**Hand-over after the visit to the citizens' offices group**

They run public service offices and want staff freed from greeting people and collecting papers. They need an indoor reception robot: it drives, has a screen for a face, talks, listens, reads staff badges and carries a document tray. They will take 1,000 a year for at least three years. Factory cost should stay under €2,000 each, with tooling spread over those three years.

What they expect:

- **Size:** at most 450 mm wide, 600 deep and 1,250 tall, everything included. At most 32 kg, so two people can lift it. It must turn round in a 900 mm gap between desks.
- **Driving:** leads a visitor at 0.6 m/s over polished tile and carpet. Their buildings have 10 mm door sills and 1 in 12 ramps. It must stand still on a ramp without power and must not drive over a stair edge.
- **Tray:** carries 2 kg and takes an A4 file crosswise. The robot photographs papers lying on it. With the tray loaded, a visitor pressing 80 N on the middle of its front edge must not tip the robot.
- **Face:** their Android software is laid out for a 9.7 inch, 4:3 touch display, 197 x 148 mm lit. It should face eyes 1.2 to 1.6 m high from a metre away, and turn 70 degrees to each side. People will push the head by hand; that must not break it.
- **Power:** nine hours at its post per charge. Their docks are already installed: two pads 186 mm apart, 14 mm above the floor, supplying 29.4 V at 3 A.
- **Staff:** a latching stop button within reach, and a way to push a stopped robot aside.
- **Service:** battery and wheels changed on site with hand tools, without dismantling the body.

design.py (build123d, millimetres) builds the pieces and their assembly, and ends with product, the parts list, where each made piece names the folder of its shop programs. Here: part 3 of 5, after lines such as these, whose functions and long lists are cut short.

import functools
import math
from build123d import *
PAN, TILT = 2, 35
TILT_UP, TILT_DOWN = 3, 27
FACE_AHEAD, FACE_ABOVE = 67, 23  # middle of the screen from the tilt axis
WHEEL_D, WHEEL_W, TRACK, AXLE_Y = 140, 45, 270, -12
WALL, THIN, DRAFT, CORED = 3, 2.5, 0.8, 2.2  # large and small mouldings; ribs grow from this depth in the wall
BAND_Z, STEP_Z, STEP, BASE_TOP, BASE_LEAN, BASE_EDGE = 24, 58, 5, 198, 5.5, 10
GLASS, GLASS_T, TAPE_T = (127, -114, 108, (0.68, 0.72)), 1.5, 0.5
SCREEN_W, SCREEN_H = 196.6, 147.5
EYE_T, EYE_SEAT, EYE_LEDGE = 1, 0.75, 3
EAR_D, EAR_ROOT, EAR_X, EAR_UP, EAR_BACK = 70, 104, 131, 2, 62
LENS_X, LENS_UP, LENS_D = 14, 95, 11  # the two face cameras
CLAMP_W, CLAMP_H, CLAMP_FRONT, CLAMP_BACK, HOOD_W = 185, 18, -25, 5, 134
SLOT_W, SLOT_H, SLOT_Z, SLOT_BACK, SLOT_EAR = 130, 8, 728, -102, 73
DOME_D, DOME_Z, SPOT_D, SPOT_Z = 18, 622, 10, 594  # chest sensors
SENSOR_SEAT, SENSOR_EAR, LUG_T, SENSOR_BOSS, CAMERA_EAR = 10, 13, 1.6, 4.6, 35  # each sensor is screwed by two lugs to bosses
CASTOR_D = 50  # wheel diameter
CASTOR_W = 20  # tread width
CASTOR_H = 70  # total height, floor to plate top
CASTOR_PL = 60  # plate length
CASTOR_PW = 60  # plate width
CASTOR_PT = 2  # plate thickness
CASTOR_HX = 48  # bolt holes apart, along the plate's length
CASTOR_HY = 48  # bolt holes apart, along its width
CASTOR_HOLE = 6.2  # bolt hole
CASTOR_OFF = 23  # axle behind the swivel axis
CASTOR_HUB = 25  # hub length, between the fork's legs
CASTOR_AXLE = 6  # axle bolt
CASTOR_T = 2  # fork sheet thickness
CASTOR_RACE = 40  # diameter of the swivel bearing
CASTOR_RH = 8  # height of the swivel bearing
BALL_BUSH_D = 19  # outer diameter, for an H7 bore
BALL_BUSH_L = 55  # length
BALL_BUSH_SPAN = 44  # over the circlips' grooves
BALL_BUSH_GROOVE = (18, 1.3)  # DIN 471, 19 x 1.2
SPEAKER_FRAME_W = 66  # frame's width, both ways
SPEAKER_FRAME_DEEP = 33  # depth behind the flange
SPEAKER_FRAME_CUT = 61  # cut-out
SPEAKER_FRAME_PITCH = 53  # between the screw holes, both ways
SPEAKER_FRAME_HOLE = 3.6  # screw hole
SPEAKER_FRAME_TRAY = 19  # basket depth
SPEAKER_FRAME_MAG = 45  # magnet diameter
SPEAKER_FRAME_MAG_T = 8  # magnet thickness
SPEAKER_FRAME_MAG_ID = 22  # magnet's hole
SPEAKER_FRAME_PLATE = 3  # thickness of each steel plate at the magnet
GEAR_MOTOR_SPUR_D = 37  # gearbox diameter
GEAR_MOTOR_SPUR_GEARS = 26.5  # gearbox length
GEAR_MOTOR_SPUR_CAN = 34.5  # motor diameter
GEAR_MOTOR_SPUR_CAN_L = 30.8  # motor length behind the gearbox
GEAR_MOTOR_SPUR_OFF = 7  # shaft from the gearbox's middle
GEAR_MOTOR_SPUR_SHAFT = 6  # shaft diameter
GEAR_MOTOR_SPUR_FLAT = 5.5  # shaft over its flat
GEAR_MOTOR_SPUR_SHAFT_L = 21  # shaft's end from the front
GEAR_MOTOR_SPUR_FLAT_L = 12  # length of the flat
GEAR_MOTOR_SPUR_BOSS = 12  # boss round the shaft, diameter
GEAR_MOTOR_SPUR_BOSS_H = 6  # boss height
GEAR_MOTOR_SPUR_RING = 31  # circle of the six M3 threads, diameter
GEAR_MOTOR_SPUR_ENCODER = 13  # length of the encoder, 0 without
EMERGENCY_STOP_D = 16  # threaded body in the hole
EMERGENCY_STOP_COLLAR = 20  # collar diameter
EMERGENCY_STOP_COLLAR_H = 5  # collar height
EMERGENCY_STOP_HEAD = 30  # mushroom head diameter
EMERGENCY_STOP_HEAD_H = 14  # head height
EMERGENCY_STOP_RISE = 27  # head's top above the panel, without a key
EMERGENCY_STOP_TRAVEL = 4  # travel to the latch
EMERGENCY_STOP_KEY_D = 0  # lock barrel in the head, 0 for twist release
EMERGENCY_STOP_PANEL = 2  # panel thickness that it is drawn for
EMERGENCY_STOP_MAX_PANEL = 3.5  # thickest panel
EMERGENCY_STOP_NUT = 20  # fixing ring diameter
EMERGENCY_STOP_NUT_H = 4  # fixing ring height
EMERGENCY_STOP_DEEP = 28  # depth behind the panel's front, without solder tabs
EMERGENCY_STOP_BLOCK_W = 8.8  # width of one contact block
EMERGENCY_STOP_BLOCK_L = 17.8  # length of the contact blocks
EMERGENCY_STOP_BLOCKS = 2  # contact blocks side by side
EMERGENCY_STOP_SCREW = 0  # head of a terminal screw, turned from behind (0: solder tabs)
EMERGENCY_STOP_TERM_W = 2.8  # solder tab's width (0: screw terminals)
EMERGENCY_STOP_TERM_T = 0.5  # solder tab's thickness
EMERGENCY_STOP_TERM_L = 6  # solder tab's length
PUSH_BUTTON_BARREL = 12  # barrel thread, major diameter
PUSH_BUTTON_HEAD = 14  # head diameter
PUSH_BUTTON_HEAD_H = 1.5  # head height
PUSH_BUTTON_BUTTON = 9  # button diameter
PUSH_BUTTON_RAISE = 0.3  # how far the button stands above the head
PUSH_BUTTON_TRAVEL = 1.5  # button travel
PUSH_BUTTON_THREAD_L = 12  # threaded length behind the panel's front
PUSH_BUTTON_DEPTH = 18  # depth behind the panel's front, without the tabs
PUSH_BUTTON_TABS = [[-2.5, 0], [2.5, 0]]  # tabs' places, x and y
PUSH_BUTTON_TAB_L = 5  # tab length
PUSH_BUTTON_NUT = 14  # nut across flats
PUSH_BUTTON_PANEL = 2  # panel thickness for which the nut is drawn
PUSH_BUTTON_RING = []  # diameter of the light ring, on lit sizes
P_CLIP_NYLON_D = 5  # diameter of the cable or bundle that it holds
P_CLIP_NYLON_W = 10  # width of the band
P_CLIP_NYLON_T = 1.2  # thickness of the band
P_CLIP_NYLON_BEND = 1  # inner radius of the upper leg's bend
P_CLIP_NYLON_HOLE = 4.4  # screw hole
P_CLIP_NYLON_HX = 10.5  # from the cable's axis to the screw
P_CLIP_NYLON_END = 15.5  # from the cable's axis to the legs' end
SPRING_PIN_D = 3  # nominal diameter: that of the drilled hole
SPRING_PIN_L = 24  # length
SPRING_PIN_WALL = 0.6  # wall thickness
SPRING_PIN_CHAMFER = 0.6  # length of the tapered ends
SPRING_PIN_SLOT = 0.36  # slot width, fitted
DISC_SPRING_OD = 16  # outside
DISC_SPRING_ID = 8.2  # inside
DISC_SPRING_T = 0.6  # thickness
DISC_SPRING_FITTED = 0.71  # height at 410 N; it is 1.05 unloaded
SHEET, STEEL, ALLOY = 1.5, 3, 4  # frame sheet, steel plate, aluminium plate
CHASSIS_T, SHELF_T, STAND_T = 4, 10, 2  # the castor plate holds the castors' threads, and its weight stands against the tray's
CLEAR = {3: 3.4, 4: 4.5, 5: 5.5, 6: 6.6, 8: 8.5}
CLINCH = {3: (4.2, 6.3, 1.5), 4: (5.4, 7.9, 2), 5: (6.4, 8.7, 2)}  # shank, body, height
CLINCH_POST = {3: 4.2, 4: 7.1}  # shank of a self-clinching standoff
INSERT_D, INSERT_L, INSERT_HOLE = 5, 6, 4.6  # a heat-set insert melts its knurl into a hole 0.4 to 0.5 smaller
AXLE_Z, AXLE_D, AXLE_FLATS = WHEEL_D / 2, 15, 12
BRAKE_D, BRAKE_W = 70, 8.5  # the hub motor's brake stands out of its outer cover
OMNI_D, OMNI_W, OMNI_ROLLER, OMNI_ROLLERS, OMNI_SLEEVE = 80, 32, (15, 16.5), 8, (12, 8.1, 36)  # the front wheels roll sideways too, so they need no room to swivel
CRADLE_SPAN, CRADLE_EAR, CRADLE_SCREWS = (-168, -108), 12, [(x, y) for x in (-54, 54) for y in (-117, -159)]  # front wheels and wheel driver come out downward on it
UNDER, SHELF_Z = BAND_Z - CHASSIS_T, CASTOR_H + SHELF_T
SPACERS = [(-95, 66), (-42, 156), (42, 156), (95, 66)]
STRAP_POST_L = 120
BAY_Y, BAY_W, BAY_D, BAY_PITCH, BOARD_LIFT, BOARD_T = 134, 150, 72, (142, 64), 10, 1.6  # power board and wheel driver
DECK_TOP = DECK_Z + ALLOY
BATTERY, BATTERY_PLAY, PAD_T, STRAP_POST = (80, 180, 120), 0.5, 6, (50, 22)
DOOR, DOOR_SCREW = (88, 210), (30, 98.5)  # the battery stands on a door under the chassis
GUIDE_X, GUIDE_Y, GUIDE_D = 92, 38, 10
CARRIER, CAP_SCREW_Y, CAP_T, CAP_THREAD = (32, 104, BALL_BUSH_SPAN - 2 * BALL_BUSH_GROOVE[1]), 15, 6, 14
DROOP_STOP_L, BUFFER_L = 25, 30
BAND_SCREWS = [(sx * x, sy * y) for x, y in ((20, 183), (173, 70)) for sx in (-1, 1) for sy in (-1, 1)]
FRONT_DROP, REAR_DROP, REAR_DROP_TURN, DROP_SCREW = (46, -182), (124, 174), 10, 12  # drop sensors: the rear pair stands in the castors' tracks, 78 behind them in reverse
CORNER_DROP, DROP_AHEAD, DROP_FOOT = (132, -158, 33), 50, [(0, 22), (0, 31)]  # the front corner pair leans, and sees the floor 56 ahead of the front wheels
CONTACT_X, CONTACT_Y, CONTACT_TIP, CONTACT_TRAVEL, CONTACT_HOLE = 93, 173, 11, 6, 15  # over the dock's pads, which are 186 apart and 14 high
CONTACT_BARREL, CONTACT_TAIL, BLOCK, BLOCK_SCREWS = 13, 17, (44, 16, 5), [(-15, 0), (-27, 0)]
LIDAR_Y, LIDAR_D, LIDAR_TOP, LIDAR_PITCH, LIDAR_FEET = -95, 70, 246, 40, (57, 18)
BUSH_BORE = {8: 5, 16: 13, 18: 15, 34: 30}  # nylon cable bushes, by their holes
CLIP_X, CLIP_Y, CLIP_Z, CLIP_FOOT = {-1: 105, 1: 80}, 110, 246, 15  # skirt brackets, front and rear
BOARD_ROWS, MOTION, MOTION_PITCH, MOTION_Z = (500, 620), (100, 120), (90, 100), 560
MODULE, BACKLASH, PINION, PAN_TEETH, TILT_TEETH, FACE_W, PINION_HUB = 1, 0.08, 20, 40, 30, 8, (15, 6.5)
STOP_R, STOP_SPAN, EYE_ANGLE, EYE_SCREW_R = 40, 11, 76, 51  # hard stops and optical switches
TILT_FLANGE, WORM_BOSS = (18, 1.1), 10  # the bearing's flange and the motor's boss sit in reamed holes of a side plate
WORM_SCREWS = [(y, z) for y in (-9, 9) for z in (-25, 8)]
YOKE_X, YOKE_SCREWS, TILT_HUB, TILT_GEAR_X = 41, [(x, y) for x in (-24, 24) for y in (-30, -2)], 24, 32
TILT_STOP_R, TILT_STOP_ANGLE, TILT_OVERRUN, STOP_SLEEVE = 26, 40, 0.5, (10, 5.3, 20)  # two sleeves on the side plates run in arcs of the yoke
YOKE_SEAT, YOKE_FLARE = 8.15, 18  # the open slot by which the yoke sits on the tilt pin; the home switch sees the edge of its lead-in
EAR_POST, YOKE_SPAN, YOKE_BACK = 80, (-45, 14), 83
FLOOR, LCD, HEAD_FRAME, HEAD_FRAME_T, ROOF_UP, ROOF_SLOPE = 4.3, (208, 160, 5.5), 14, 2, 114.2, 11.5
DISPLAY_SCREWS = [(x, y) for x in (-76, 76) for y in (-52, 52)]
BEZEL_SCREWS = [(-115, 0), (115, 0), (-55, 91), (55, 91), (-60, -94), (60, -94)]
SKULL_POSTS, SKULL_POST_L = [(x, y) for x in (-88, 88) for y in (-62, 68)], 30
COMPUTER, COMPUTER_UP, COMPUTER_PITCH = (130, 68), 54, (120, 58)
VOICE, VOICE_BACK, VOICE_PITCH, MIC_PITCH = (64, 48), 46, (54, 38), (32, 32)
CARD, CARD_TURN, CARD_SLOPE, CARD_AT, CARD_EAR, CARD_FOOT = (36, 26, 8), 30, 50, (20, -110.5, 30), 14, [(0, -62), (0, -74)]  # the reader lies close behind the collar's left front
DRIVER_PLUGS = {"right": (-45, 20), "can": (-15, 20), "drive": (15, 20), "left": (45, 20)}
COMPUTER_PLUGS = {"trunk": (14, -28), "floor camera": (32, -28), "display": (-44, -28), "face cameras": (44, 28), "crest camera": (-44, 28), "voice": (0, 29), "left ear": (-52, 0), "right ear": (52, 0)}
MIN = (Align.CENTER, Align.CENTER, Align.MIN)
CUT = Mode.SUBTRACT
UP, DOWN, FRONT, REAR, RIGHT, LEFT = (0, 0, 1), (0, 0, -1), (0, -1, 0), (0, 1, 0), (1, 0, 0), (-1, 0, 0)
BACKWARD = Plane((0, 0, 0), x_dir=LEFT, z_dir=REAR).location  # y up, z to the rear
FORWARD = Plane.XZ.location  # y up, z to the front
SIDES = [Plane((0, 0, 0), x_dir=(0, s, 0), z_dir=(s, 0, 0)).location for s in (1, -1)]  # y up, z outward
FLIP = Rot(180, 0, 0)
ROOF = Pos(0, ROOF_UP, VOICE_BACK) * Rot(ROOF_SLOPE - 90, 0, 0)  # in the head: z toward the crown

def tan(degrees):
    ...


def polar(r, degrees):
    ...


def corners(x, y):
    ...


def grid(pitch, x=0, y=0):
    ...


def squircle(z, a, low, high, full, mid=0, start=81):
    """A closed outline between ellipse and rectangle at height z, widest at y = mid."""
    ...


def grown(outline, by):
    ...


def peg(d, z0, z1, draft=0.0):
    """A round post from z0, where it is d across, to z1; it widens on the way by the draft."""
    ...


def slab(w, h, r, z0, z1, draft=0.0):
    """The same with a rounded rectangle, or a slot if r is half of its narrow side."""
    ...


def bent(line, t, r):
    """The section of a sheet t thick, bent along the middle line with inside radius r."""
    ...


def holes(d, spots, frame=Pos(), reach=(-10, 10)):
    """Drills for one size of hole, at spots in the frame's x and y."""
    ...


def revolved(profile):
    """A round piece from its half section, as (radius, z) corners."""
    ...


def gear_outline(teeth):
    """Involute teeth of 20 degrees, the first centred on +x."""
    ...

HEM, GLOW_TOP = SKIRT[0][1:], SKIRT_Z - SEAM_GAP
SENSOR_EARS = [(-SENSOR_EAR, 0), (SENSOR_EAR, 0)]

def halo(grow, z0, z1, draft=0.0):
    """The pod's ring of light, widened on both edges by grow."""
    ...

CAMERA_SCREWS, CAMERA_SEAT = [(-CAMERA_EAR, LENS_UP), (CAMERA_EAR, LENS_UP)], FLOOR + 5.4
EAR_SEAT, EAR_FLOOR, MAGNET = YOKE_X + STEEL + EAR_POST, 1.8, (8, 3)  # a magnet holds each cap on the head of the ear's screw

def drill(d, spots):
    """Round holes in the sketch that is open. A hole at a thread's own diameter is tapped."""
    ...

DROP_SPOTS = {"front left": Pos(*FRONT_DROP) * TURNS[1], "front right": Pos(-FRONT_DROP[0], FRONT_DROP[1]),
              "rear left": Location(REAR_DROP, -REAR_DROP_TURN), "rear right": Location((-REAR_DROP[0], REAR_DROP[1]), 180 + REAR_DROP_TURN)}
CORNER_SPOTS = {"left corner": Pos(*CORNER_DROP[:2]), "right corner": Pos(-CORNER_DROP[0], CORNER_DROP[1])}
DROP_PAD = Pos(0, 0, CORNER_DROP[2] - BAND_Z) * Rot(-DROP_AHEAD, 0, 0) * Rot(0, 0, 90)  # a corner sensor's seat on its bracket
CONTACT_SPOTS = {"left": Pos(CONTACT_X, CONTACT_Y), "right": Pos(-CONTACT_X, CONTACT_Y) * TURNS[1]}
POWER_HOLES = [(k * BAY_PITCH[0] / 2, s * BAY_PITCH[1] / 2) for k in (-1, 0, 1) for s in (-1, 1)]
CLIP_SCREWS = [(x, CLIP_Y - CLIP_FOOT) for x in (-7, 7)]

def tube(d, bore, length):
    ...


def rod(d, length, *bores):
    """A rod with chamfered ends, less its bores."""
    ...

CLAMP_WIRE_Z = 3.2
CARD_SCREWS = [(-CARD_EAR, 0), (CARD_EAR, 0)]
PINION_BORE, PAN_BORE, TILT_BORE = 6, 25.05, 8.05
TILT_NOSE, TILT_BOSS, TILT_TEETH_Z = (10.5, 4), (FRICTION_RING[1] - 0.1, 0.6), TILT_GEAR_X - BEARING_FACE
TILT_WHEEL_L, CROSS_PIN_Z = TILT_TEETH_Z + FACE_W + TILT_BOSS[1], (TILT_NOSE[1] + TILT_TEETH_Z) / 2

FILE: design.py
def make_tilt_wheel():
    with BuildPart() as wheel:
        Cylinder(TILT_NOSE[0] / 2, TILT_NOSE[1], align=MIN)
        add([peg(TILT_HUB, TILT_NOSE[1], TILT_TEETH_Z), peg(TILT_BOSS[0], TILT_TEETH_Z, TILT_WHEEL_L)])
        extrude(Pos(0, 0, TILT_TEETH_Z) * gear_outline(TILT_TEETH), FACE_W, dir=UP)
        add([peg(TILT_BORE, -1, 20), *holes(SPRING_PIN_D, [(0, CROSS_PIN_Z)], SIDES[0], (-TILT_HUB, TILT_HUB))], mode=CUT)
    return wheel.part


SPACER_BORE, TILT_SPACER_D, TILT_SPACER_L = 8.1, 16, 12
SPACER_SCREW_Z = (TILT_NOSE[1] + TILT_SPACER_L) / 2


def make_tilt_spacer():
    """A set collar, pushed up to the idle bearing before it is tightened."""
    with BuildPart() as spacer:
        Cylinder(TILT_NOSE[0] / 2, TILT_NOSE[1], align=MIN)
        add(peg(TILT_SPACER_D, TILT_NOSE[1], TILT_SPACER_L))
        add([peg(SPACER_BORE, 0, TILT_SPACER_L), *holes(3, [(0, SPACER_SCREW_Z)], SIDES[0], (0, TILT_SPACER_D))], mode=CUT)
    return spacer.part


FRAME_BACK = HEAD_FRAME + HEAD_FRAME_T

def make_head_yoke():
    leg, web = YOKE_X + STEEL / 2, FRAME_BACK + STEEL / 2
    across = Plane((0, 0, 0), x_dir=UP, z_dir=LEFT).location  # x to the rear, y up
    with BuildPart() as yoke:
        extrude(Pos(0, YOKE_SPAN[0]) * (Plane.XZ * bent([(-leg, YOKE_BACK), (-leg, web), (leg, web), (leg, YOKE_BACK)], STEEL, STEEL)), YOKE_SPAN[1] - YOKE_SPAN[0], dir=REAR)
        fillet(yoke.edges().group_by(Axis.Z)[-1].filter_by(Axis.X), 12)
        add(holes(CLEAR[4], YOKE_SCREWS, Pos(0, 0, web)), mode=CUT)
        add(holes(CLINCH[4][0], [(EAR_BACK, EAR_UP)], across, (-50, 50)), mode=CUT)
        with BuildSketch(Plane(across * Pos(FACE_AHEAD, -FACE_ABOVE) * Rot(0, 0, TILT - 90))):  # x points to the floor when the head looks up
            with Locations((20, 0)):
                SlotCenterToCenter(40, YOKE_SEAT)
            Polygon((0, 0), polar(40, -YOKE_FLARE), polar(40, YOKE_FLARE), align=None)
            with BuildLine(mode=Mode.PRIVATE):
                swing = CenterArc((0, 0), TILT_STOP_R, 180 + TILT_STOP_ANGLE + TILT_UP + TILT_OVERRUN, -TILT_UP - TILT_DOWN - 2 * TILT_OVERRUN)
            SlotArc(swing, STOP_SLEEVE[0] + 0.6)
        extrude(amount=50, both=True, mode=CUT)
    return yoke.part


HEAD_POSTS = SKULL_POSTS + grid(COMPUTER_PITCH, 0, COMPUTER_UP)


def make_head_frame():
    half, t = [(68, -100), (97, -70), (121, -24), (121, 24), (97, 76), (66, 97)], HEAD_FRAME_T
    web, tip = HEAD_FRAME + t / 2, (ROOF * Pos(0, -VOICE[1] / 2 - 2, -t / 2)).position
    with BuildPart() as frame:
        with BuildSketch(Plane.XY.offset(HEAD_FRAME)) as plan:
            Polygon(*half, *[(-x, y) for x, y in half[::-1]], align=None)
            fillet(plan.vertices(), 8)
        extrude(amount=t)
        extrude(Plane.YZ * bent([(90, web), (tip.Y + (tip.Z - web) * tan(ROOF_SLOPE), web), (tip.Y, tip.Z)], t, t), VOICE[0] / 2 + 1, both=True)
        with BuildSketch(Plane.XY.offset(HEAD_FRAME)):
            for d, spots in ((CLEAR[3], BEZEL_SCREWS + DISPLAY_SCREWS), (CLINCH[4][0], YOKE_SCREWS), (CLINCH[3][0], HEAD_POSTS)):
                with Locations(*spots):
                    Circle(d / 2)
            with Locations((-84, -12), (84, -12)):
                RectangleRounded(40, 60, 10)
            with Locations((0, -68), (0, COMPUTER_UP + 6)):
                RectangleRounded(64, 40, 10)
        extrude(amount=t, mode=CUT)
        add(holes(CLINCH[3][0], grid(VOICE_PITCH), ROOF), mode=CUT)
    return frame.part


# ------------------------------------------------------------------------------------------------ circuit boards
def board(size, fixings):
    with BuildPart() as pcb:
        with BuildSketch():
            Rectangle(*size)
            drill(3.2, fixings)
        extrude(amount=BOARD_T)
    return pcb.part


def make_power_board():
    return board((BAY_W, BAY_D), POWER_HOLES)


def make_motion_board():
    return board(MOTION, grid(MOTION_PITCH))


def make_voice_board():
    return board(VOICE, grid(VOICE_PITCH))


# ------------------------------------------------------------------------------------------------ standard parts
def hexagon(flats, z0, z1):
    with BuildPart() as prism:
        with BuildSketch(Plane.XY.offset(z0)):
            RegularPolygon(flats / 2, 6, major_radius=False)
        extrude(amount=z1 - z0)
    return prism.part


def make_button_screw(d, length):
    """ISO 7380"""
    r, high, key = (0.95 if d < 6 else 0.875) * d, 0.55 * d, {3: 2, 4: 2.5, 5: 3, 6: 4, 8: 5}[d]
    with BuildPart() as screw:
        add(revolved([(0, -length), (0.4 * d, -length), (d / 2, 0.1 * d - length), (d / 2, 0), (r, 0), (r, 0.15 * high), (0.8 * r, 0.65 * high), (0.45 * r, high), (0, high)]))
        add(hexagon(key, 0.35 * high, high), mode=CUT)
    return screw.part


def make_cap_screw(d, length):
    """ISO 4762"""
    r, key = {5: (4.25, 4), 6: (5, 5)}[d]
    with BuildPart() as screw:
        add(revolved([(0, -length), (0.4 * d, -length), (d / 2, 0.1 * d - length), (d / 2, 0), (r, 0), (r, d - 0.4), (r - 0.4, d), (0, d)]))
        add(hexagon(key, d / 2, d), mode=CUT)
    return screw.part


def make_tapping_screw(d, length):
    r, high = 0.95 * d, 0.83 * d
    with BuildPart() as screw:
        add(revolved([(0, -length), (0.1 * d, -length), (d / 2, 0.8 * d - length), (d / 2, 0), (r, 0), (r, 0.55 * high), (0.65 * r, high), (0, high)]))
        add([slab(d, 0.2 * d, 0, high / 2, high), slab(0.2 * d, d, 0, high / 2, high)], mode=CUT)
    return screw.part


def make_set_screw(d, length):
    """ISO 4026"""
    with BuildPart() as screw:
        add(revolved([(0, -length), (0.38 * d, -length), (d / 2, 0.12 * d - length), (d / 2, 0), (0, 0)]))
        add(hexagon(d / 2, -d / 2, 0), mode=CUT)
    return screw.part


def make_nut(d, flats, high, collar=0):
    with BuildPart() as nut:
        add(hexagon(flats, 0, high))
        if collar:
            add(peg(flats - 1, high, high + collar))
        add(peg(d, 0, high + collar), mode=CUT)
    return nut.part


def make_clinch_nut(d):
    shank, across, high = CLINCH[d]
    return revolved([(d / 2, -0.9), (shank / 2, -0.9), (shank / 2, 0), (across / 2, 0), (across / 2, high), (d / 2, high)])


def make_insert():
    return revolved([(2, -INSERT_L), (INSERT_D / 2, -INSERT_L), (INSERT_D / 2, 0), (2, 0)])


def make_clinch_standoff(d, length):
    return tube(CLINCH_POST[d], d, length)


def make_magnet():
    with BuildPart() as magnet:
        Cylinder(MAGNET[0] / 2, MAGNET[1], align=MIN)
        chamfer(magnet.edges().filter_by(GeomType.CIRCLE), 0.2)
    return magnet.part


STUD = {3: 6, 4: 8}


def make_standoff(d, length):
    with BuildPart() as standoff:
        add(hexagon({3: 5.5, 4: 7}[d], 0, length))
        add(peg(d, 0, -STUD[d]))
        add(peg(d, length, length - min(STUD[d], length - 1)), mode=CUT)
    return standoff.part


STRAP_POST_THREAD = 10


def make_strap_post():
    with BuildPart() as pillar:
        add(hexagon(7, 0, STRAP_POST_L))
        add([peg(4, 0, STRAP_POST_THREAD), peg(4, STRAP_POST_L, STRAP_POST_L - STRAP_POST_THREAD)], mode=CUT)
    return pillar.part


def make_bearing_inner(size):
    return tube(size[0] + 0.32 * (size[1] - size[0]), size[0], size[2])


def make_bearing_outer(size, flange=None):
    with BuildPart() as ring:
        add(peg(size[1], 0, size[2]))
        if flange:
            add(peg(flange[0], size[2] - flange[1], size[2]))
        add(peg(size[0] + 0.32 * (size[1] - size[0]) + 0.2, 0, size[2]), mode=CUT)
        add([peg(size[1] - 0.32 * (size[1] - size[0]), z, z + 0.3) for z in (0, size[2] - 0.3)], mode=CUT)  # the shields lie below the faces
    return ring.part


def make_circlip(groove):
    """DIN 471, in a groove of that diameter"""
    r, lug = groove / 2, groove / 2 + 2
    with BuildPart() as clip:
        with BuildSketch():
            Circle(1.25 * r)
            with Locations((-4.1, -lug), (4.1, -lug)):
                Circle(2.4)
                Circle(1, mode=CUT)
            Circle(r, mode=CUT)
            with Locations((0, -lug)):
                Rectangle(4.2, 10, mode=CUT)
        extrude(amount=1.2)
    return clip.part


def make_spring_pin():
    """ISO 8752"""
    with BuildPart() as pin:
        with Locations((0, 0, -SPRING_PIN_L / 2)):
            Cylinder(SPRING_PIN_D / 2, SPRING_PIN_L)
            chamfer(pin.edges().filter_by(GeomType.CIRCLE), SPRING_PIN_CHAMFER, 0.5 * SPRING_PIN_WALL)
            Cylinder(SPRING_PIN_D / 2 - SPRING_PIN_WALL, SPRING_PIN_L, mode=CUT)
        with Locations((0, -SPRING_PIN_D / 2, -SPRING_PIN_L / 2)):
            Box(SPRING_PIN_SLOT, SPRING_PIN_D, SPRING_PIN_L, mode=CUT)
    return pin.part


def make_disc_spring():
    """DIN 2093, as fitted"""
    outer, inner = DISC_SPRING_OD / 2, DISC_SPRING_ID / 2
    return revolved([(outer, 0), (outer, DISC_SPRING_T), (inner, DISC_SPRING_FITTED), (inner, DISC_SPRING_FITTED - DISC_SPRING_T)])


def make_ball_bush():
    root, wide = BALL_BUSH_GROOVE
    with BuildPart() as bush:
        add(rod(BALL_BUSH_D, BALL_BUSH_L, peg(GUIDE_D + 0.04, 0, BALL_BUSH_L)))
        add([Pos(0, 0, z) * tube(BALL_BUSH_D + 1, root, wide) for z in ((BALL_BUSH_L - BALL_BUSH_SPAN) / 2, (BALL_BUSH_L + BALL_BUSH_SPAN) / 2 - wide)], mode=CUT)
        add([peg(15.4, z, z + 0.6) for z in (0, BALL_BUSH_L - 0.6)], mode=CUT)  # the seals lie a little inside the sleeve
    return bush.part


def make_cable_bush(hole):
    r, bore = hole / 2, BUSH_BORE[hole] / 2
    return revolved([(bore, -ALLOY), (r - 0.4, -ALLOY), (r, 0.6 - ALLOY), (r, 0), (r + 1.5, 0), (r + 1.5, 1.2), (bore + 0.5, 1.2), (bore, 0.6)])


def make_droop_stop():
    return tube(20, 9.5, DROOP_STOP_L)


def make_bump_stop():
    return revolved([(0, -10), (2, -10), (2, 0), (7.5, 0), (7.5, BUFFER_L - 2), (6, BUFFER_L), (0, BUFFER_L)])


# ------------------------------------------------------------------------------------------------ bought units: wheels and motors
RIM_D, BRAKE_END = 112, WHEEL_W / 2 + BRAKE_W - 3


def make_hub_stator():
    end = GUIDE_X - CARRIER[0] / 2 - TRACK / 2
    with BuildPart() as stator:
        add(peg(AXLE_D, end, 17))
        add([Pos(0, s * (AXLE_FLATS / 2 + 3)) * slab(20, 6, 0, end, end + CARRIER[0] + 1) for s in (-1, 1)], mode=CUT)
        add([peg(RIM_D - 18, -13, 13), peg(BRAKE_D - 12, 13, BRAKE_END)])
    return stator.part


def make_hub_rotor():
    r, side, bore, drum = RIM_D / 2, WHEEL_W / 2, AXLE_D / 2 + 0.05, BRAKE_D / 2
    with BuildPart() as rotor:
        add(revolved([(bore, -side), (20, -side), (24, 3 - side), (r, 3 - side), (r, side - 3), (drum, side - 3), (drum - 2, side + BRAKE_W), (0, side + BRAKE_W),
                      (0, BRAKE_END + 0.2), (drum - 5, BRAKE_END + 0.2), (drum - 5, 13.2), (r - 8, 13.2), (r - 8, -13.2), (bore, -13.2)]))
        add([Pos(*polar(r - 5, a)) * peg(5, 3 - side, 1.5 - side) for a in range(0, 360, 60)])  # cover screws
    return rotor.part


def make_tyre():
    r, side = WHEEL_D / 2, WHEEL_W / 2
    grooves = [p for z in (-12, -4, 4, 12) for p in ((r, z - 1), (r - 2, z - 1), (r - 2, z + 1), (r, z + 1))]
    return revolved([(RIM_D / 2, 3 - side), (r - 8, -side), (r - 3, 1 - side), (r, 5 - side), *grooves, (r, side - 5), (r - 3, side - 1), (r - 8, side), (RIM_D / 2, side - 3)])


def make_omni_wheel():
    """Two staggered rows of rollers, whose outsides make up the wheel's circle."""
    r, (thick, length), row = OMNI_D / 2, OMNI_ROLLER, (OMNI_W - OMNI_ROLLER[0]) / 2
    pitch = r - thick / 2
    end = math.sqrt(r**2 - length**2 / 4) - pitch
    with BuildPart() as roller:
        with BuildSketch():
            with BuildLine():
                Polyline((-end, -length / 2), (0, -length / 2), (0, length / 2), (-end, length / 2))
                ThreePointArc((-end, length / 2), (-thick / 2, 0), (-end, -length / 2))
            make_face()
        revolve(axis=Axis.Y)
    with BuildPart() as wheel:
        Cylinder(15, OMNI_W)
        for z, start in ((-row, 0), (row, 180 / OMNI_ROLLERS)):
            with Locations((0, 0, z)):
                Cylinder(pitch + 3, 6)
                with PolarLocations(pitch, OMNI_ROLLERS, start):
                    add(roller.part)
        Cylinder(OMNI_SLEEVE[0] / 2 + 0.05, OMNI_W, mode=CUT)
    return wheel.part


def make_tilt_motor():
    with BuildPart() as motor:
        add(Pos(0, -8.5) * slab(32, 46, 3, -25, 0))
        add([Pos(0, 0, -12.5) * FORWARD * peg(*size) for size in ((24.4, 31.5, 62.5), (22, 62.5, 73))])  # motor, encoder
        add(peg(WORM_BOSS, 0, 0.8))
        add([peg(6.1, -20.1, 1), *holes(3, WORM_SCREWS, reach=(-5, 0))], mode=CUT)
    return motor.part


def make_tilt_motor_shaft():
    with BuildPart() as shaft:
        add(peg(6, -20, 14))
        add(Pos(4.5, 0) * slab(4, 8, 0, 3, 14), mode=CUT)  # its flat, 5.5 over
    return shaft.part


# ------------------------------------------------------------------------------------------------ bought units: from their data sheets
def make_castor_head():
    with BuildPart() as plate:
        with Locations((0, 0, -CASTOR_PT / 2)):
            Box(CASTOR_PL, CASTOR_PW, CASTOR_PT)
        fillet(plate.edges().filter_by(Axis.Z), 2.5 * CASTOR_PT)
        with GridLocations(CASTOR_HX, CASTOR_HY, 2, 2):
            Hole(CASTOR_HOLE / 2)
        with Locations((0, 0, -CASTOR_PT)):  # upper ball race
            Cone(0.36 * CASTOR_RACE, 0.46 * CASTOR_RACE, 0.45 * CASTOR_RH, rotation=(180, 0, 0), align=(Align.CENTER, Align.CENTER, Align.MIN))
        floor = CASTOR_PT + CASTOR_RH + CASTOR_T
        with Locations((0, 0, -floor - 0.2)):  # king pin, riveted under the fork
            Cylinder(CASTOR_AXLE / 2 + 1, floor + 0.4 - CASTOR_PT, align=MIN)
        with Locations((0, 0, -floor - 0.2)):
            Cone(0.8 * CASTOR_AXLE + 1, 0.6 * CASTOR_AXLE, 0.3 * CASTOR_AXLE, rotation=(180, 0, 0), align=(Align.CENTER, Align.CENTER, Align.MIN))
        Cylinder(0.8 * CASTOR_AXLE, CASTOR_PT, mode=Mode.SUBTRACT)  # the pin's head lies sunk in the plate
    return plate.part


def make_castor_fork():
    top, axle = -CASTOR_PT - CASTOR_RH, CASTOR_D / 2 - CASTOR_H
    with BuildPart() as fork:
        with BuildSketch(Plane.YZ):  # bent sheet: a crown and two legs
            with Locations((0, top - CASTOR_H)):
                RectangleRounded(CASTOR_HUB + 2 * CASTOR_T, 2 * CASTOR_H, 2.5 * CASTOR_T)
                RectangleRounded(CASTOR_HUB, 2 * CASTOR_H - 2 * CASTOR_T, 1.5 * CASTOR_T, mode=Mode.SUBTRACT)
        extrude(amount=2 * CASTOR_D, both=True)
        with BuildSketch(Plane.XZ):  # outline from the side
            with Locations((-CASTOR_OFF, axle)):
                Circle(1.3 * CASTOR_AXLE)
            with Locations((0, top - CASTOR_RH / 2)):
                Rectangle(CASTOR_RACE, CASTOR_RH)
            make_hull()
        extrude(amount=CASTOR_D, both=True, mode=Mode.INTERSECT)
        with Locations((0, 0, top)):  # lower ball race
            Cone(CASTOR_RACE / 2, 0.46 * CASTOR_RACE, 0.5 * CASTOR_RH, align=(Align.CENTER, Align.CENTER, Align.MIN))
        with Locations((0, 0, top)):
            Cylinder(CASTOR_AXLE / 2 + 1.1, 3 * CASTOR_RH, mode=Mode.SUBTRACT)
        with Locations(Location((-CASTOR_OFF, 0, axle), (90, 0, 0))):
            Cylinder(CASTOR_AXLE / 2, CASTOR_HUB + 2 * CASTOR_T + 1.6 * CASTOR_AXLE)
        for side in (-1, 1):  # bolt head and nut
            with BuildSketch(Plane((-CASTOR_OFF, side * (CASTOR_HUB / 2 + CASTOR_T), axle), (1, 0, 0), (0, side, 0))):
                RegularPolygon(0.8 * CASTOR_AXLE, 6, major_radius=False)
            extrude(amount=0.65 * CASTOR_AXLE)
    return fork.part


def make_castor_wheel():
    with BuildPart() as wheel:
        with Locations(Location((-CASTOR_OFF, 0, CASTOR_D / 2 - CASTOR_H), (90, 0, 0))):
            Cylinder(CASTOR_D / 2, CASTOR_W)
        fillet(wheel.edges().filter_by(GeomType.CIRCLE), 0.16 * CASTOR_W)
        for side in (-1, 1):
            with Locations(Location((-CASTOR_OFF, side * CASTOR_W / 2, CASTOR_D / 2 - CASTOR_H), (90, 0, 0))):
                Cylinder(0.38 * CASTOR_D, 0.06 * CASTOR_W, mode=Mode.SUBTRACT)  # the rim lies in from the tread
                Cylinder(0.33 * CASTOR_D, 0.6 * CASTOR_W, mode=Mode.SUBTRACT)
        with Locations(Location((-CASTOR_OFF, 0, CASTOR_D / 2 - CASTOR_H), (90, 0, 0))):
            Cylinder(0.9 * CASTOR_AXLE + 2, CASTOR_HUB - 0.4)
            Cylinder(CASTOR_AXLE / 2 + 0.1, 2 * CASTOR_HUB, mode=Mode.SUBTRACT)
    return wheel.part


def make_speaker_frame_frame():
    a, b = SPEAKER_FRAME_CUT / 2 - 1.5, min(SPEAKER_FRAME_MAG / 2 + 3, SPEAKER_FRAME_CUT / 2 - 2)
    with BuildPart() as frame:
        with BuildSketch(Plane.XZ):  # 0.8 mm sheet, pressed to a bowl
            with BuildLine():
                Polyline((0, -SPEAKER_FRAME_TRAY), (b, -SPEAKER_FRAME_TRAY), (a + 0.9, 0), (a + 0.9, 0.8), (a, 0.8), (b - 0.9, -SPEAKER_FRAME_TRAY + 0.8), (0, -SPEAKER_FRAME_TRAY + 0.8), close=True)
            make_face()
        revolve(axis=Axis.Z)
        with PolarLocations((a + b) / 2, 4):
            with Locations((0, 0, -SPEAKER_FRAME_TRAY * 0.48)):
                Box(12, SPEAKER_FRAME_CUT * 0.42, SPEAKER_FRAME_TRAY * 0.5, mode=Mode.SUBTRACT)  # windows behind the cone
        with BuildSketch():
            with BuildSketch(mode=Mode.PRIVATE) as rounds:
                Circle(SPEAKER_FRAME_W / 2)
                with GridLocations(SPEAKER_FRAME_PITCH, SPEAKER_FRAME_PITCH, 2, 2):
                    Circle(SPEAKER_FRAME_HOLE)
            make_hull(rounds.sketch.edges())
            Circle(a, mode=Mode.SUBTRACT)
            with GridLocations(SPEAKER_FRAME_PITCH, SPEAKER_FRAME_PITCH, 2, 2):
                Circle(SPEAKER_FRAME_HOLE / 2, mode=Mode.SUBTRACT)
        extrude(amount=0.8)
        with Locations((0, 0, -SPEAKER_FRAME_TRAY), (0, 0, -SPEAKER_FRAME_TRAY - SPEAKER_FRAME_PLATE - SPEAKER_FRAME_MAG_T)):
            Cylinder(SPEAKER_FRAME_MAG / 2 - 1, SPEAKER_FRAME_PLATE, align=(Align.CENTER, Align.CENTER, Align.MAX))
        with Locations((0, 0, -SPEAKER_FRAME_TRAY)):
            Cylinder(SPEAKER_FRAME_MAG_ID / 2 - 2, SPEAKER_FRAME_DEEP - SPEAKER_FRAME_TRAY, align=(Align.CENTER, Align.CENTER, Align.MAX))  # the pole
    return frame.part


def make_speaker_frame_magnet():
    with BuildPart() as magnet:
        with Locations((0, 0, -SPEAKER_FRAME_TRAY - SPEAKER_FRAME_PLATE)):
            Cylinder(SPEAKER_FRAME_MAG / 2, SPEAKER_FRAME_MAG_T, align=(Align.CENTER, Align.CENTER, Align.MAX))
            Cylinder(SPEAKER_FRAME_MAG_ID / 2, SPEAKER_FRAME_MAG_T, align=(Align.CENTER, Align.CENTER, Align.MAX), mode=Mode.SUBTRACT)
        chamfer(magnet.edges().filter_by(GeomType.CIRCLE), 0.5)
    return magnet.part


def make_speaker_frame_cone():
    a, c, low, roll = SPEAKER_FRAME_CUT / 2 - 1.5, SPEAKER_FRAME_MAG_ID / 2 - 1.4, -SPEAKER_FRAME_TRAY + 2.5, 0.08 * SPEAKER_FRAME_W
    with BuildPart() as cone:
        with BuildSketch(Plane.XZ):  # edge, half-round roll, cone and dust cap: one curve drawn twice, 0.4 mm apart
            with BuildLine():
                for z in (0.8, 1.2):
                    Line((a + 1.5, z), (a - 0.5, z))
                    ThreePointArc((a - 0.5, z), (a - 0.5 - roll / 2, z + 0.35 * roll), (a - 0.5 - roll, z))
                    Line((a - 0.5 - roll, z), (c, low + z))
                    ThreePointArc((c, low + z), (c / 2, low + z + 0.26 * c), (0, low + z + 0.35 * c))
                Line((a + 1.5, 0.8), (a + 1.5, 1.2))
                Line((0, low + 0.35 * c + 0.8), (0, low + 0.35 * c + 1.2))
            make_face()
        revolve(axis=Axis.Z)
        with BuildSketch(Plane.XY.offset(0.8)):  # the card ring that holds the edge down
            Circle(SPEAKER_FRAME_W / 2 - 0.5)
            Circle(a + 0.5, mode=Mode.SUBTRACT)
            with GridLocations(SPEAKER_FRAME_PITCH, SPEAKER_FRAME_PITCH, 2, 2):
                Circle(SPEAKER_FRAME_HOLE, mode=Mode.SUBTRACT)
        extrude(amount=1.2)
    return cone.part


def make_speaker_frame_terminals():
    inner = SPEAKER_FRAME_MAG / 2 - 0.9
    long = min(SPEAKER_FRAME_CUT / 2 - 0.8, SPEAKER_FRAME_MAG / 2 + 8) - inner  # so that the tags pass the cut-out
    with BuildPart() as terminals:
        with Locations((0, -inner, -SPEAKER_FRAME_TRAY)):
            Box(10, 2.8, 1, align=(Align.CENTER, Align.MAX, Align.MAX))  # fibre board under the bowl's floor
        with Locations((-3, -inner, -SPEAKER_FRAME_TRAY - 1), (3, -inner, -SPEAKER_FRAME_TRAY - 1)):
            Box(2.4, long, 0.5, align=(Align.CENTER, Align.MAX, Align.MAX))
    return terminals.part


def make_gear_motor_spur_motor():
    end = -GEAR_MOTOR_SPUR_GEARS - GEAR_MOTOR_SPUR_CAN_L
    top = Align.CENTER, Align.CENTER, Align.MAX
    with BuildPart() as motor:
        with Locations((0, -GEAR_MOTOR_SPUR_OFF, 0)):
            Cylinder(GEAR_MOTOR_SPUR_D / 2, 3, align=top)  # front plate
            Cylinder(GEAR_MOTOR_SPUR_D / 2 - 0.3, GEAR_MOTOR_SPUR_GEARS, align=top)
            with Locations((0, 0, 1 - GEAR_MOTOR_SPUR_GEARS)):
                Cylinder(GEAR_MOTOR_SPUR_D / 2, 1, align=top)
            with Locations((0, 0, -GEAR_MOTOR_SPUR_GEARS)):
                Cylinder(GEAR_MOTOR_SPUR_CAN / 2, GEAR_MOTOR_SPUR_CAN_L, align=top)
            with PolarLocations(GEAR_MOTOR_SPUR_RING / 2, 6, 30):
                Cylinder(1.5, 6, mode=Mode.SUBTRACT)
        fillet(motor.edges().filter_by(GeomType.CIRCLE).group_by(Axis.Z)[0], 2)
        Cylinder(GEAR_MOTOR_SPUR_BOSS / 2, GEAR_MOTOR_SPUR_BOSS_H, align=(Align.CENTER, Align.CENTER, Align.MIN))
        Cylinder(GEAR_MOTOR_SPUR_SHAFT / 2 + 0.03, 2 * GEAR_MOTOR_SPUR_BOSS_H, mode=Mode.SUBTRACT)
        with Locations((0, -GEAR_MOTOR_SPUR_OFF, end)):
            Cylinder(5, 2.5, align=top)  # rear bearing
        with Locations((-11, -GEAR_MOTOR_SPUR_OFF, end), (11, -GEAR_MOTOR_SPUR_OFF, end)):
            Box(0.5, 3, 6, align=top)  # terminals
        if GEAR_MOTOR_SPUR_ENCODER:
            with Locations((0, -GEAR_MOTOR_SPUR_OFF, end - 2.5)):
                Cylinder(GEAR_MOTOR_SPUR_CAN / 2 - 1, 1.6, align=top)  # its board, on the rear bearing and terminals
                Cylinder(7, GEAR_MOTOR_SPUR_ENCODER - 2.5, align=top)  # magnet on the motor's rear shaft
                with Locations((0, -11, 0)):
                    Box(15, 6, 7, align=top)  # plug for six wires
    return motor.part


def make_gear_motor_spur_shaft():
    with BuildPart() as shaft:
        with Locations((0, 0, -GEAR_MOTOR_SPUR_BOSS_H + 0.1)):
            Cylinder(GEAR_MOTOR_SPUR_SHAFT / 2, GEAR_MOTOR_SPUR_SHAFT_L + GEAR_MOTOR_SPUR_BOSS_H - 0.1, align=(Align.CENTER, Align.CENTER, Align.MIN))
        chamfer(shaft.edges().group_by(Axis.Z)[-1], 0.5)
        with Locations((0, GEAR_MOTOR_SPUR_FLAT - GEAR_MOTOR_SPUR_SHAFT / 2, GEAR_MOTOR_SPUR_SHAFT_L - GEAR_MOTOR_SPUR_FLAT_L)):
            Box(GEAR_MOTOR_SPUR_SHAFT, GEAR_MOTOR_SPUR_SHAFT, GEAR_MOTOR_SPUR_FLAT_L, align=(Align.CENTER, Align.MIN, Align.MIN), mode=Mode.SUBTRACT)
    return shaft.part


def make_emergency_stop_body():
    with BuildPart() as body:
        Cylinder(EMERGENCY_STOP_COLLAR / 2, EMERGENCY_STOP_COLLAR_H, align=(Align.CENTER, Align.CENTER, Align.MIN))
        fillet(body.edges().group_by(Axis.Z)[-1], 1.2)
        Cylinder(EMERGENCY_STOP_D / 2, EMERGENCY_STOP_MAX_PANEL + EMERGENCY_STOP_NUT_H + 2, rotation=(180, 0, 0), align=(Align.CENTER, Align.CENTER, Align.MIN))
        with Locations((0, 0, EMERGENCY_STOP_COLLAR_H)):
            Cylinder(0.41 * EMERGENCY_STOP_D + 0.15, 2 * EMERGENCY_STOP_TRAVEL + 2, mode=Mode.SUBTRACT)  # the head's stem slides here
    return body.part


def make_emergency_stop_head():
    with BuildPart() as head:
        with Locations((0, 0, EMERGENCY_STOP_RISE - EMERGENCY_STOP_HEAD_H / 2)):
            Cylinder(EMERGENCY_STOP_HEAD / 2, EMERGENCY_STOP_HEAD_H)
        fillet(head.edges().group_by(Axis.Z)[-1], 0.5 * EMERGENCY_STOP_HEAD_H)
        fillet(head.edges().group_by(Axis.Z)[0], 1.5)
        with Locations((0, 0, EMERGENCY_STOP_COLLAR_H - 0.8)):
            Cylinder(0.41 * EMERGENCY_STOP_D, EMERGENCY_STOP_RISE - EMERGENCY_STOP_COLLAR_H - 2, align=(Align.CENTER, Align.CENTER, Align.MIN))
        if EMERGENCY_STOP_KEY_D:
            with Locations((0, 0, EMERGENCY_STOP_RISE - 1)):
                Cylinder(EMERGENCY_STOP_KEY_D / 2, 5, align=(Align.CENTER, Align.CENTER, Align.MIN))
            with Locations((0, 0, EMERGENCY_STOP_RISE + 4)):
                Box(2, 0.55 * EMERGENCY_STOP_KEY_D, 6, mode=Mode.SUBTRACT)  # keyway
        else:
            with BuildSketch(Plane.XY.offset(EMERGENCY_STOP_RISE)):  # arrows that show the way to turn
                for a in (0, 120, 240):
                    SlotArc(CenterArc((0, 0), 0.19 * EMERGENCY_STOP_HEAD, a, 60), 0.035 * EMERGENCY_STOP_HEAD)
                    with Locations(Location((0.19 * EMERGENCY_STOP_HEAD * math.cos(math.radians(a)), 0.19 * EMERGENCY_STOP_HEAD * math.sin(math.radians(a)), 0), (0, 0, a + 30))):
                        RegularPolygon(0.07 * EMERGENCY_STOP_HEAD, 3)
            extrude(amount=-0.7, mode=Mode.SUBTRACT)
    return head.part


def make_emergency_stop_nut():
    with BuildPart() as nut:
        with Locations((0, 0, -EMERGENCY_STOP_PANEL - EMERGENCY_STOP_NUT_H / 2)):
            Cylinder(EMERGENCY_STOP_NUT / 2, EMERGENCY_STOP_NUT_H)
            with PolarLocations(EMERGENCY_STOP_NUT / 2, 12):
                Cylinder(0.05 * EMERGENCY_STOP_NUT, EMERGENCY_STOP_NUT_H, mode=Mode.SUBTRACT)
            Cylinder(EMERGENCY_STOP_D / 2, EMERGENCY_STOP_NUT_H, mode=Mode.SUBTRACT)
    return nut.part


def make_emergency_stop_contacts():
    top = -EMERGENCY_STOP_MAX_PANEL - EMERGENCY_STOP_NUT_H - 2
    with BuildPart() as contacts:
        with Locations((0, 0, top - 3)):
            Box(EMERGENCY_STOP_COLLAR, EMERGENCY_STOP_COLLAR, 6)  # coupling on the body's end
        fillet(contacts.edges().filter_by(Axis.Z), 2)
        with Locations((0, 0, (top - 6 - EMERGENCY_STOP_DEEP) / 2)):
            with GridLocations(EMERGENCY_STOP_BLOCK_W, 0, EMERGENCY_STOP_BLOCKS, 1):
                Box(EMERGENCY_STOP_BLOCK_W - 0.3, EMERGENCY_STOP_BLOCK_L, EMERGENCY_STOP_DEEP + top - 6)
        if EMERGENCY_STOP_SCREW:
            with GridLocations(EMERGENCY_STOP_BLOCK_W, EMERGENCY_STOP_BLOCK_L, EMERGENCY_STOP_BLOCKS, 2):
                with Locations((0, 0, 8 - EMERGENCY_STOP_DEEP)):
                    Box(4.5, 12, 4.5, mode=Mode.SUBTRACT)  # the wire goes in at the block's end
            with GridLocations(EMERGENCY_STOP_BLOCK_W, EMERGENCY_STOP_BLOCK_L - 10, EMERGENCY_STOP_BLOCKS, 2):
                with Locations((0, 0, -EMERGENCY_STOP_DEEP)):
                    Cylinder(EMERGENCY_STOP_SCREW / 2 + 0.5, 6, mode=Mode.SUBTRACT)
                with Locations((0, 0, 2.2 - EMERGENCY_STOP_DEEP)):
                    Cylinder(EMERGENCY_STOP_SCREW / 2, 2.4)  # terminal screw, sunk
                with Locations((0, 0, 1 - EMERGENCY_STOP_DEEP)):
                    Box(EMERGENCY_STOP_SCREW, 1, 1.6, mode=Mode.SUBTRACT)
        else:
            with Locations((0, 0, -EMERGENCY_STOP_DEEP - EMERGENCY_STOP_TERM_L / 2)):
                with GridLocations(EMERGENCY_STOP_BLOCK_W, EMERGENCY_STOP_BLOCK_L - 1.6 * EMERGENCY_STOP_TERM_W, EMERGENCY_STOP_BLOCKS, 2):
                    Box(EMERGENCY_STOP_TERM_W, EMERGENCY_STOP_TERM_T, EMERGENCY_STOP_TERM_L)
    return contacts.part


def make_push_button_body():
    with BuildPart() as body:
        with Locations((0, 0, PUSH_BUTTON_HEAD_H / 2)):
            Cylinder(PUSH_BUTTON_HEAD / 2, PUSH_BUTTON_HEAD_H)
        chamfer(body.edges().sort_by(Axis.Z)[-1], 0.8)
        with Locations((0, 0, -PUSH_BUTTON_THREAD_L / 2)):
            Cylinder(PUSH_BUTTON_BARREL / 2, PUSH_BUTTON_THREAD_L)
        with Locations((0, 0, -PUSH_BUTTON_DEPTH / 2)):
            Cylinder(PUSH_BUTTON_BARREL / 2 - 1, PUSH_BUTTON_DEPTH)  # plastic switch block
        with Locations(*[(x, y, -PUSH_BUTTON_DEPTH - PUSH_BUTTON_TAB_L / 2) for x, y in PUSH_BUTTON_TABS]):
            Box(0.5, 2.2 if PUSH_BUTTON_BARREL < 14 else 2.8, PUSH_BUTTON_TAB_L)
        with Locations(*[Location((x, y, -PUSH_BUTTON_DEPTH - PUSH_BUTTON_TAB_L + 2), (0, 90, 0)) for x, y in PUSH_BUTTON_TABS]):
            Cylinder(0.6, 1, mode=Mode.SUBTRACT)
        for ring in PUSH_BUTTON_RING:  # light ring round the button
            with Locations((0, 0, PUSH_BUTTON_HEAD_H)):
                Cylinder(ring / 2, 0.5, mode=Mode.SUBTRACT)
        with Locations((0, 0, PUSH_BUTTON_HEAD_H - 2.6 - PUSH_BUTTON_TRAVEL)):
            Cylinder(PUSH_BUTTON_BUTTON / 2 + 0.1, 9, align=(Align.CENTER, Align.CENTER, Align.MIN), mode=Mode.SUBTRACT)
    return body.part


def make_push_button_button():
    with BuildPart() as button:
        with Locations((0, 0, PUSH_BUTTON_HEAD_H - 2.5)):
            Cylinder(PUSH_BUTTON_BUTTON / 2, 2.5 + PUSH_BUTTON_RAISE, align=(Align.CENTER, Align.CENTER, Align.MIN))
        fillet(button.edges().sort_by(Axis.Z)[-1], 0.25)
    return button.part


def make_push_button_nut():
    with BuildPart() as nut:
        with BuildSketch(Plane.XY.offset(-PUSH_BUTTON_PANEL)):
            RegularPolygon(PUSH_BUTTON_NUT / 2, 6, major_radius=False)
            Circle(PUSH_BUTTON_BARREL / 2 + 0.04, mode=Mode.SUBTRACT)
        extrude(amount=-3)
    return nut.part

def make_p_clip_nylon_band():
    r, b = P_CLIP_NYLON_D / 2 + P_CLIP_NYLON_T / 2, P_CLIP_NYLON_BEND + P_CLIP_NYLON_T / 2  # to the middle of the band: the loop, the upper leg's bend
    zl, zu = r + P_CLIP_NYLON_T / 2, 1.5 * P_CLIP_NYLON_T + 0.2
    fall = math.asin((zl - zu - b) / (r + b))
    xb = (r + b) * math.cos(fall)
    deg = math.degrees(fall)
    with BuildPart() as band:
        with BuildLine(Plane.XZ) as path:
            Line((P_CLIP_NYLON_END, P_CLIP_NYLON_T / 2), (0, P_CLIP_NYLON_T / 2))
            CenterArc((0, zl), r, -90, -270 - deg)
            CenterArc((xb, zu + b), b, 180 - deg, 90 + deg)
            Line((xb, zu), (P_CLIP_NYLON_END, zu))
        with BuildSketch(Plane(origin=(P_CLIP_NYLON_END, 0, P_CLIP_NYLON_T / 2), x_dir=(0, 1, 0), z_dir=(-1, 0, 0))):
            Rectangle(P_CLIP_NYLON_W, P_CLIP_NYLON_T)
        sweep(path=path.line)
        with Locations((P_CLIP_NYLON_HX, 0)):
            Cylinder(P_CLIP_NYLON_HOLE / 2, 10, mode=Mode.SUBTRACT)
        fillet(band.edges().filter_by(Axis.Z).group_by(Axis.X)[-1], 0.4 * P_CLIP_NYLON_W)  # the legs' rounded ends
    return band.part


# ------------------------------------------------------------------------------------------------ bought units: electrics
def unit(*solids, bores=()):
    """The outside of a bought unit."""
    with BuildPart() as piece:
        add(list(solids))
        if bores:
            add(list(bores), mode=CUT)
    return piece.part


def make_battery():
    return unit(slab(*BATTERY[:2], 5, 0, BATTERY[2]))


def make_wheel_driver():
    fins = [Pos(x, -12) * slab(2, 36, 0, 22, 30) for x in range(-55, 56, 10)]
    plugs = [Pos(*spot) * slab(22, 10, 1, 22, 32) for spot in DRIVER_PLUGS.values()]
    return unit(slab(BAY_W, BAY_D, 3, 0, BOARD_T), slab(126, 64, 2, BOARD_T, 22), *fins, *plugs, bores=holes(3.2, grid(BAY_PITCH)))


def make_lidar():
    low = BASE_TOP + 2 - LIDAR_TOP
    return unit(revolved([(0, low), (29, low), (31, low + 2), (31, low + 16), (LIDAR_D / 2, low + 18), (LIDAR_D / 2, 0), (0, 0)]), bores=holes(3, grid((LIDAR_PITCH, LIDAR_PITCH)), reach=(-6, 0)))


def make_drop_sensor():
    return unit(slab(14, 10, 1, 0, 12), Pos(-DROP_SCREW + 2, 0) * slab(12, 8, 2, 0, 2), peg(7.6, 0, -STEEL), bores=holes(3.2, [(-DROP_SCREW, 0)]))


def make_pan_switch():
    return unit(Pos(STOP_R, 0) * slab(9, 8, 1, 0, 22), Pos(EYE_SCREW_R - 2, 0) * slab(12, 8, 2, 0, 2), bores=holes(3.2, [(EYE_SCREW_R, 0)]))


def make_tilt_switch():
    return unit(slab(26, 7, 1, 0, 13), bores=holes(3, [(-9, 0), (9, 0)], reach=(0, 5)))


def make_card_reader():
    return unit(slab(*CARD[:2], 3, 0, CARD[2]), bores=holes(3, CARD_SCREWS, reach=(0, 6)))


def make_contact_barrel():
    bore = CONTACT_BARREL - 3
    return revolved([(2.55, -2), (5.5, -2), (5.5, 0), (4, 0), (4, CONTACT_BARREL), (1.5, CONTACT_BARREL), (1.5, CONTACT_TAIL), (0, CONTACT_TAIL), (0, bore), (2.55, bore)])


def make_charge_contact():
    tip, top = CONTACT_TIP - BAND_Z, CONTACT_BARREL - 3 - CONTACT_TRAVEL
    with BuildPart() as plunger:
        with BuildSketch(Plane.XZ):
            with BuildLine():
                Polyline((6.5, tip + 3.5), (6.5, tip + 4.5), (2.5, tip + 4.5), (2.5, top), (0, top), (0, tip))
                TangentArc((0, tip), (6.5, tip + 3.5), tangent=(1, 0))
            make_face()
        revolve(axis=Axis.Z)
    return plunger.part


def lugged(*solids, ear=SENSOR_EAR, seat=SENSOR_SEAT, wide=6):
    """A sensor with a lug on each side, whose face lies seat behind z = 0."""
    return unit(*solids, slab(2 * ear + 6, wide, 2, -seat - LUG_T, -seat), bores=holes(2.4, [(-ear, 0), (ear, 0)], reach=(-20, 0)))


def barrel(d, length):
    return revolved([(0, -length), (d / 2, -length), (d / 2, -0.4), (d / 2 - 0.4, 0), (0.36 * d, 0), (0.33 * d, -0.8), (0, -0.4)])


def make_round_sensor(d, length):
    return lugged(barrel(d, length))


def make_dock_receiver():
    return unit(Pos(0, 0, 2) * barrel(15, 2), peg(12, 0, -11))


def make_dome_sensor():
    with BuildPart() as dome:
        add(peg(DOME_D, -12, 3))
        fillet(dome.edges().sort_by(Axis.Z)[-1], 3)
    return lugged(dome.part)


def make_range_window():
    return lugged(slab(10, 4, 4, -5.8, -1.2), slab(16, 10, 1, -12, -5.8))


def make_range_bar():
    return unit(slab(100, 12, 2, -10, 0), slab(2 * SLOT_EAR + 10, 10, 2, -LUG_T, 0), bores=holes(3.2, [(-SLOT_EAR, 0), (SLOT_EAR, 0)]))


def make_face_cameras():
    lenses = [Pos(x, 0) * revolved([(0, 0), (LENS_D / 2, 0), (LENS_D / 2, 2.6), (3.5, 2.6), (3, 1.8), (0, 2.2)]) for x in (-LENS_X, LENS_X)]
    return lugged(slab(60, 16, 2, -7, 0), *lenses, ear=CAMERA_EAR, seat=CAMERA_SEAT - FLOOR)


def make_crest_camera():
    return unit(peg(8, 0, EYE_T), slab(14, 14, 1, EYE_T, EYE_T + 5))


DISPLAY_BACK = HEAD_FRAME - GLASS_T - TAPE_T


def make_display():
    """The touch sensor and its bonding film stand out of the front; four threaded posts stand on the back."""
    studs = [Pos(x, y) * peg(6, LCD[2], DISPLAY_BACK) for x, y in DISPLAY_SCREWS]
    return unit(slab(*LCD[:2], 1, 0, LCD[2]), slab(SCREEN_W, SCREEN_H, 1, -TAPE_T, 0), *studs, bores=holes(3, DISPLAY_SCREWS, reach=(DISPLAY_BACK - 6, DISPLAY_BACK)))


def make_computer():
    fins = [Pos(x, 4) * slab(1.5, 40, 0, 5, 16) for x in range(-21, 22, 6)]
    plugs = [Pos(*spot) * slab(14, 7, 0, BOARD_T, 8) for spot in COMPUTER_PLUGS.values()]
    return unit(slab(*COMPUTER, 2, 0, BOARD_T), Pos(0, 4) * slab(43.5, 40, 0, BOARD_T, 5), *fins, *plugs, bores=holes(3.2, grid(COMPUTER_PITCH)))


def make_hem_tape():
    with BuildPart() as tape:
        with BuildSketch():
            add(Face(squircle(0, *grown(HEM, -6))))
            add(Face(squircle(0, *grown(HEM, -11))), mode=CUT)
        extrude(amount=-2)
    return tape.part


def make_pod_tape():
    return unit(halo(-2.5, 0, 1.5))


def make_tray_tape():
    return unit(Pos(0, 0, CLAMP_WIRE_Z) * FORWARD * slab(CLAMP_W - 10, 5, 0, -1, 1))


def make_power_switch():
    barbs = [Pos(x, 0) * slab(1, 6, 0, -THIN - 3, -THIN - 0.05) for x in (-9.5, 9.5)]
    return unit(slab(21, 15, 1, 0, 2), slab(16, 10, 1, 2, 4), slab(19, 12.7, 0, -11, 0), *barbs, *[Pos(x, 0) * slab(0.8, 4.8, 0, -17, -11) for x in (-3.5, 3.5)])


def make_charge_socket():
    return revolved([(0, -13), (3.25, -13), (3.25, -8), (4, -8), (4, 0), (5, 0), (5, 2), (2.9, 2), (2.9, -7), (1, -7), (1, 0), (0, 0)])


# ------------------------------------------------------------------------------------------------ where each copy stands, and what joins it
PLACES, JOINS = {}, []


def place(piece, spots, on=None, how="press"):
    """Books copies of a piece and gives their names. on: the copy that they are joined to."""
    spots, booked = spots if isinstance(spots, list) else [spots], PLACES.setdefault(piece, [])
    names = [f"{piece}-{len(booked) + k + 1}" for k in range(len(spots))]
    booked += spots
    JOINS.extend([name, on[0], how] for name in names if on)
    return names


def at(frame, spots, z=0, turned=False):
    """Spots in a frame, at height z; turned: facing the other way."""
    return [frame * Pos(x, y, z) * (FLIP if turned else Pos()) for x, y in spots]


def way_of(frame, way=UP):
    return [round(v, 5) for v in (frame * Pos(*way)).position - frame.position]


def spot_of(name):
    piece, _, number = name.rpartition("-")
    return PLACES[piece][int(number) - 1]


def put(names, travel, way=None):
    """Steps that bring copies in: from way, or each along its own z."""
    ways = {}
    for name in names:
        ways.setdefault(tuple(way or way_of(spot_of(name))), []).append(name)
    return [{"put": some, "from": list(w), "travel": travel} for w, some in ways.items()]


def screws(size, spots, travel=0):
    return put(place(size, spots), travel or float(size.rpartition("x")[2]) + 3)


def group(name, first, steps, travel, way):
    """What is built aside on its first copy, and then brought in."""
    return [{"group": name, "steps": [{"put": first}, *steps]}, {"put": ["@" + name], "from": list(way), "travel": travel}]


def nuts(d, spots, sheet):
    return put(place(f"Clinch nut M{d}", spots, sheet), 4)


def posts(d, length, spots):
    return put(place(f"Standoff M{d}x{length}", spots), STUD[d] + 2)


def bushes_in(hole, spots, sheet):
    return put(place(f"Cable bush {hole}", spots, sheet), 8)


def in_wells(spots):
    return screws("Button screw M4x8", [BACKWARD * Pos(x, z, y + THIN) for x, z, y in spots])


def sensor(piece, frame):
    """A sensor goes in from behind, and is screwed by its lugs."""
    return put(place(piece, frame), 18, way_of(frame, DOWN)) + screws("Tapping screw 2.2x6.5", at(frame, SENSOR_EARS, -SENSOR_SEAT - LUG_T, True))


def since(mark):
    """The copies booked since the mark was taken."""
    return [f"{piece}-{k + 1}" for piece, spots in PLACES.items() for k in range(mark.get(piece, 0), len(spots))]


def mark():
    return {piece: len(spots) for piece, spots in PLACES.items()}


WORLD = Pos()
BODIES, JOINTS, STOPS, SPRINGS, DRIVES, WHEELS = {"base": []}, [], [], [], [], []


def joint(name, kind, on, frame, **more):
    """A joint along the frame's z, which moves the body of the same name."""
    JOINTS.append({"name": name, "type": kind, "on": on, "moves": name, "at": [round(v, 4) for v in frame.position], "axis": way_of(frame), **more})


def skirt_bracket(foot, nutted=True):
    bracket = place("Skirt bracket", foot)
    nut = nuts(4, at(foot * BACKWARD, [(0, CLIP_Z - DECK_TOP)], CLIP_Y - SHEET, True), bracket) if nutted else []
    return put(bracket, 10) + nut + screws("Button screw M4x8", at(foot, CLIP_SCREWS, SHEET))


# chassis, contacts and drop sensors
ON_CHASSIS = Pos(0, 0, BAND_Z)
chassis = place("Chassis", Pos(0, 0, UNDER))
ORDER = [{"put": chassis}, *nuts(4, at(WORLD, corners(*DOOR_SCREW), BAND_Z), chassis), *nuts(5, at(WORLD, SPACERS, UNDER, True) + at(WORLD, CRADLE_SCREWS, BAND_Z), chassis)]
for side, spot in CONTACT_SPOTS.items():
    name, spot = side + " contact", ON_CHASSIS * spot
    BODIES[name], holder = place("Charge contact", spot), place("Contact barrel", spot)
    steps = put(holder + BODIES[name], 20, DOWN) + put(place("Contact nut", spot * Pos(0, 0, BLOCK[2])), 14)
    ORDER += group(name, place("Contact block", spot), steps, 15, UP) + screws("Button screw M3x8", at(spot, BLOCK_SCREWS, BLOCK[2]))
    joint(name, "slide", "base", spot, range=[0, CONTACT_TRAVEL], holds_by=BODIES[name] + holder)
DROPS = {name: ON_CHASSIS * spot for name, spot in DROP_SPOTS.items()}
ORDER += put(place("Drop sensor", list(DROPS.values())), 10) + screws("Button screw M3x6", [spot * Pos(-DROP_SCREW, 0, 2) for spot in DROPS.values()])
for name, spot in CORNER_SPOTS.items():
    foot = ON_CHASSIS * spot
    DROPS[name] = foot * DROP_PAD
    steps = put(place("Drop sensor", DROPS[name]), 6) + screws("Button screw M3x5", DROPS[name] * Pos(-DROP_SCREW, 0, 2))
    ORDER += group(name + " sensor", place("Drop bracket", foot), steps, 10, UP) + screws("Button screw M3x6", at(foot, DROP_FOOT, STAND_T))

# the band, the castor plate and the shell's pillars
ORDER += put(place("Base band", WORLD), 45) + screws("Tapping screw 4.2x13", at(WORLD, BAND_SCREWS, UNDER, True))
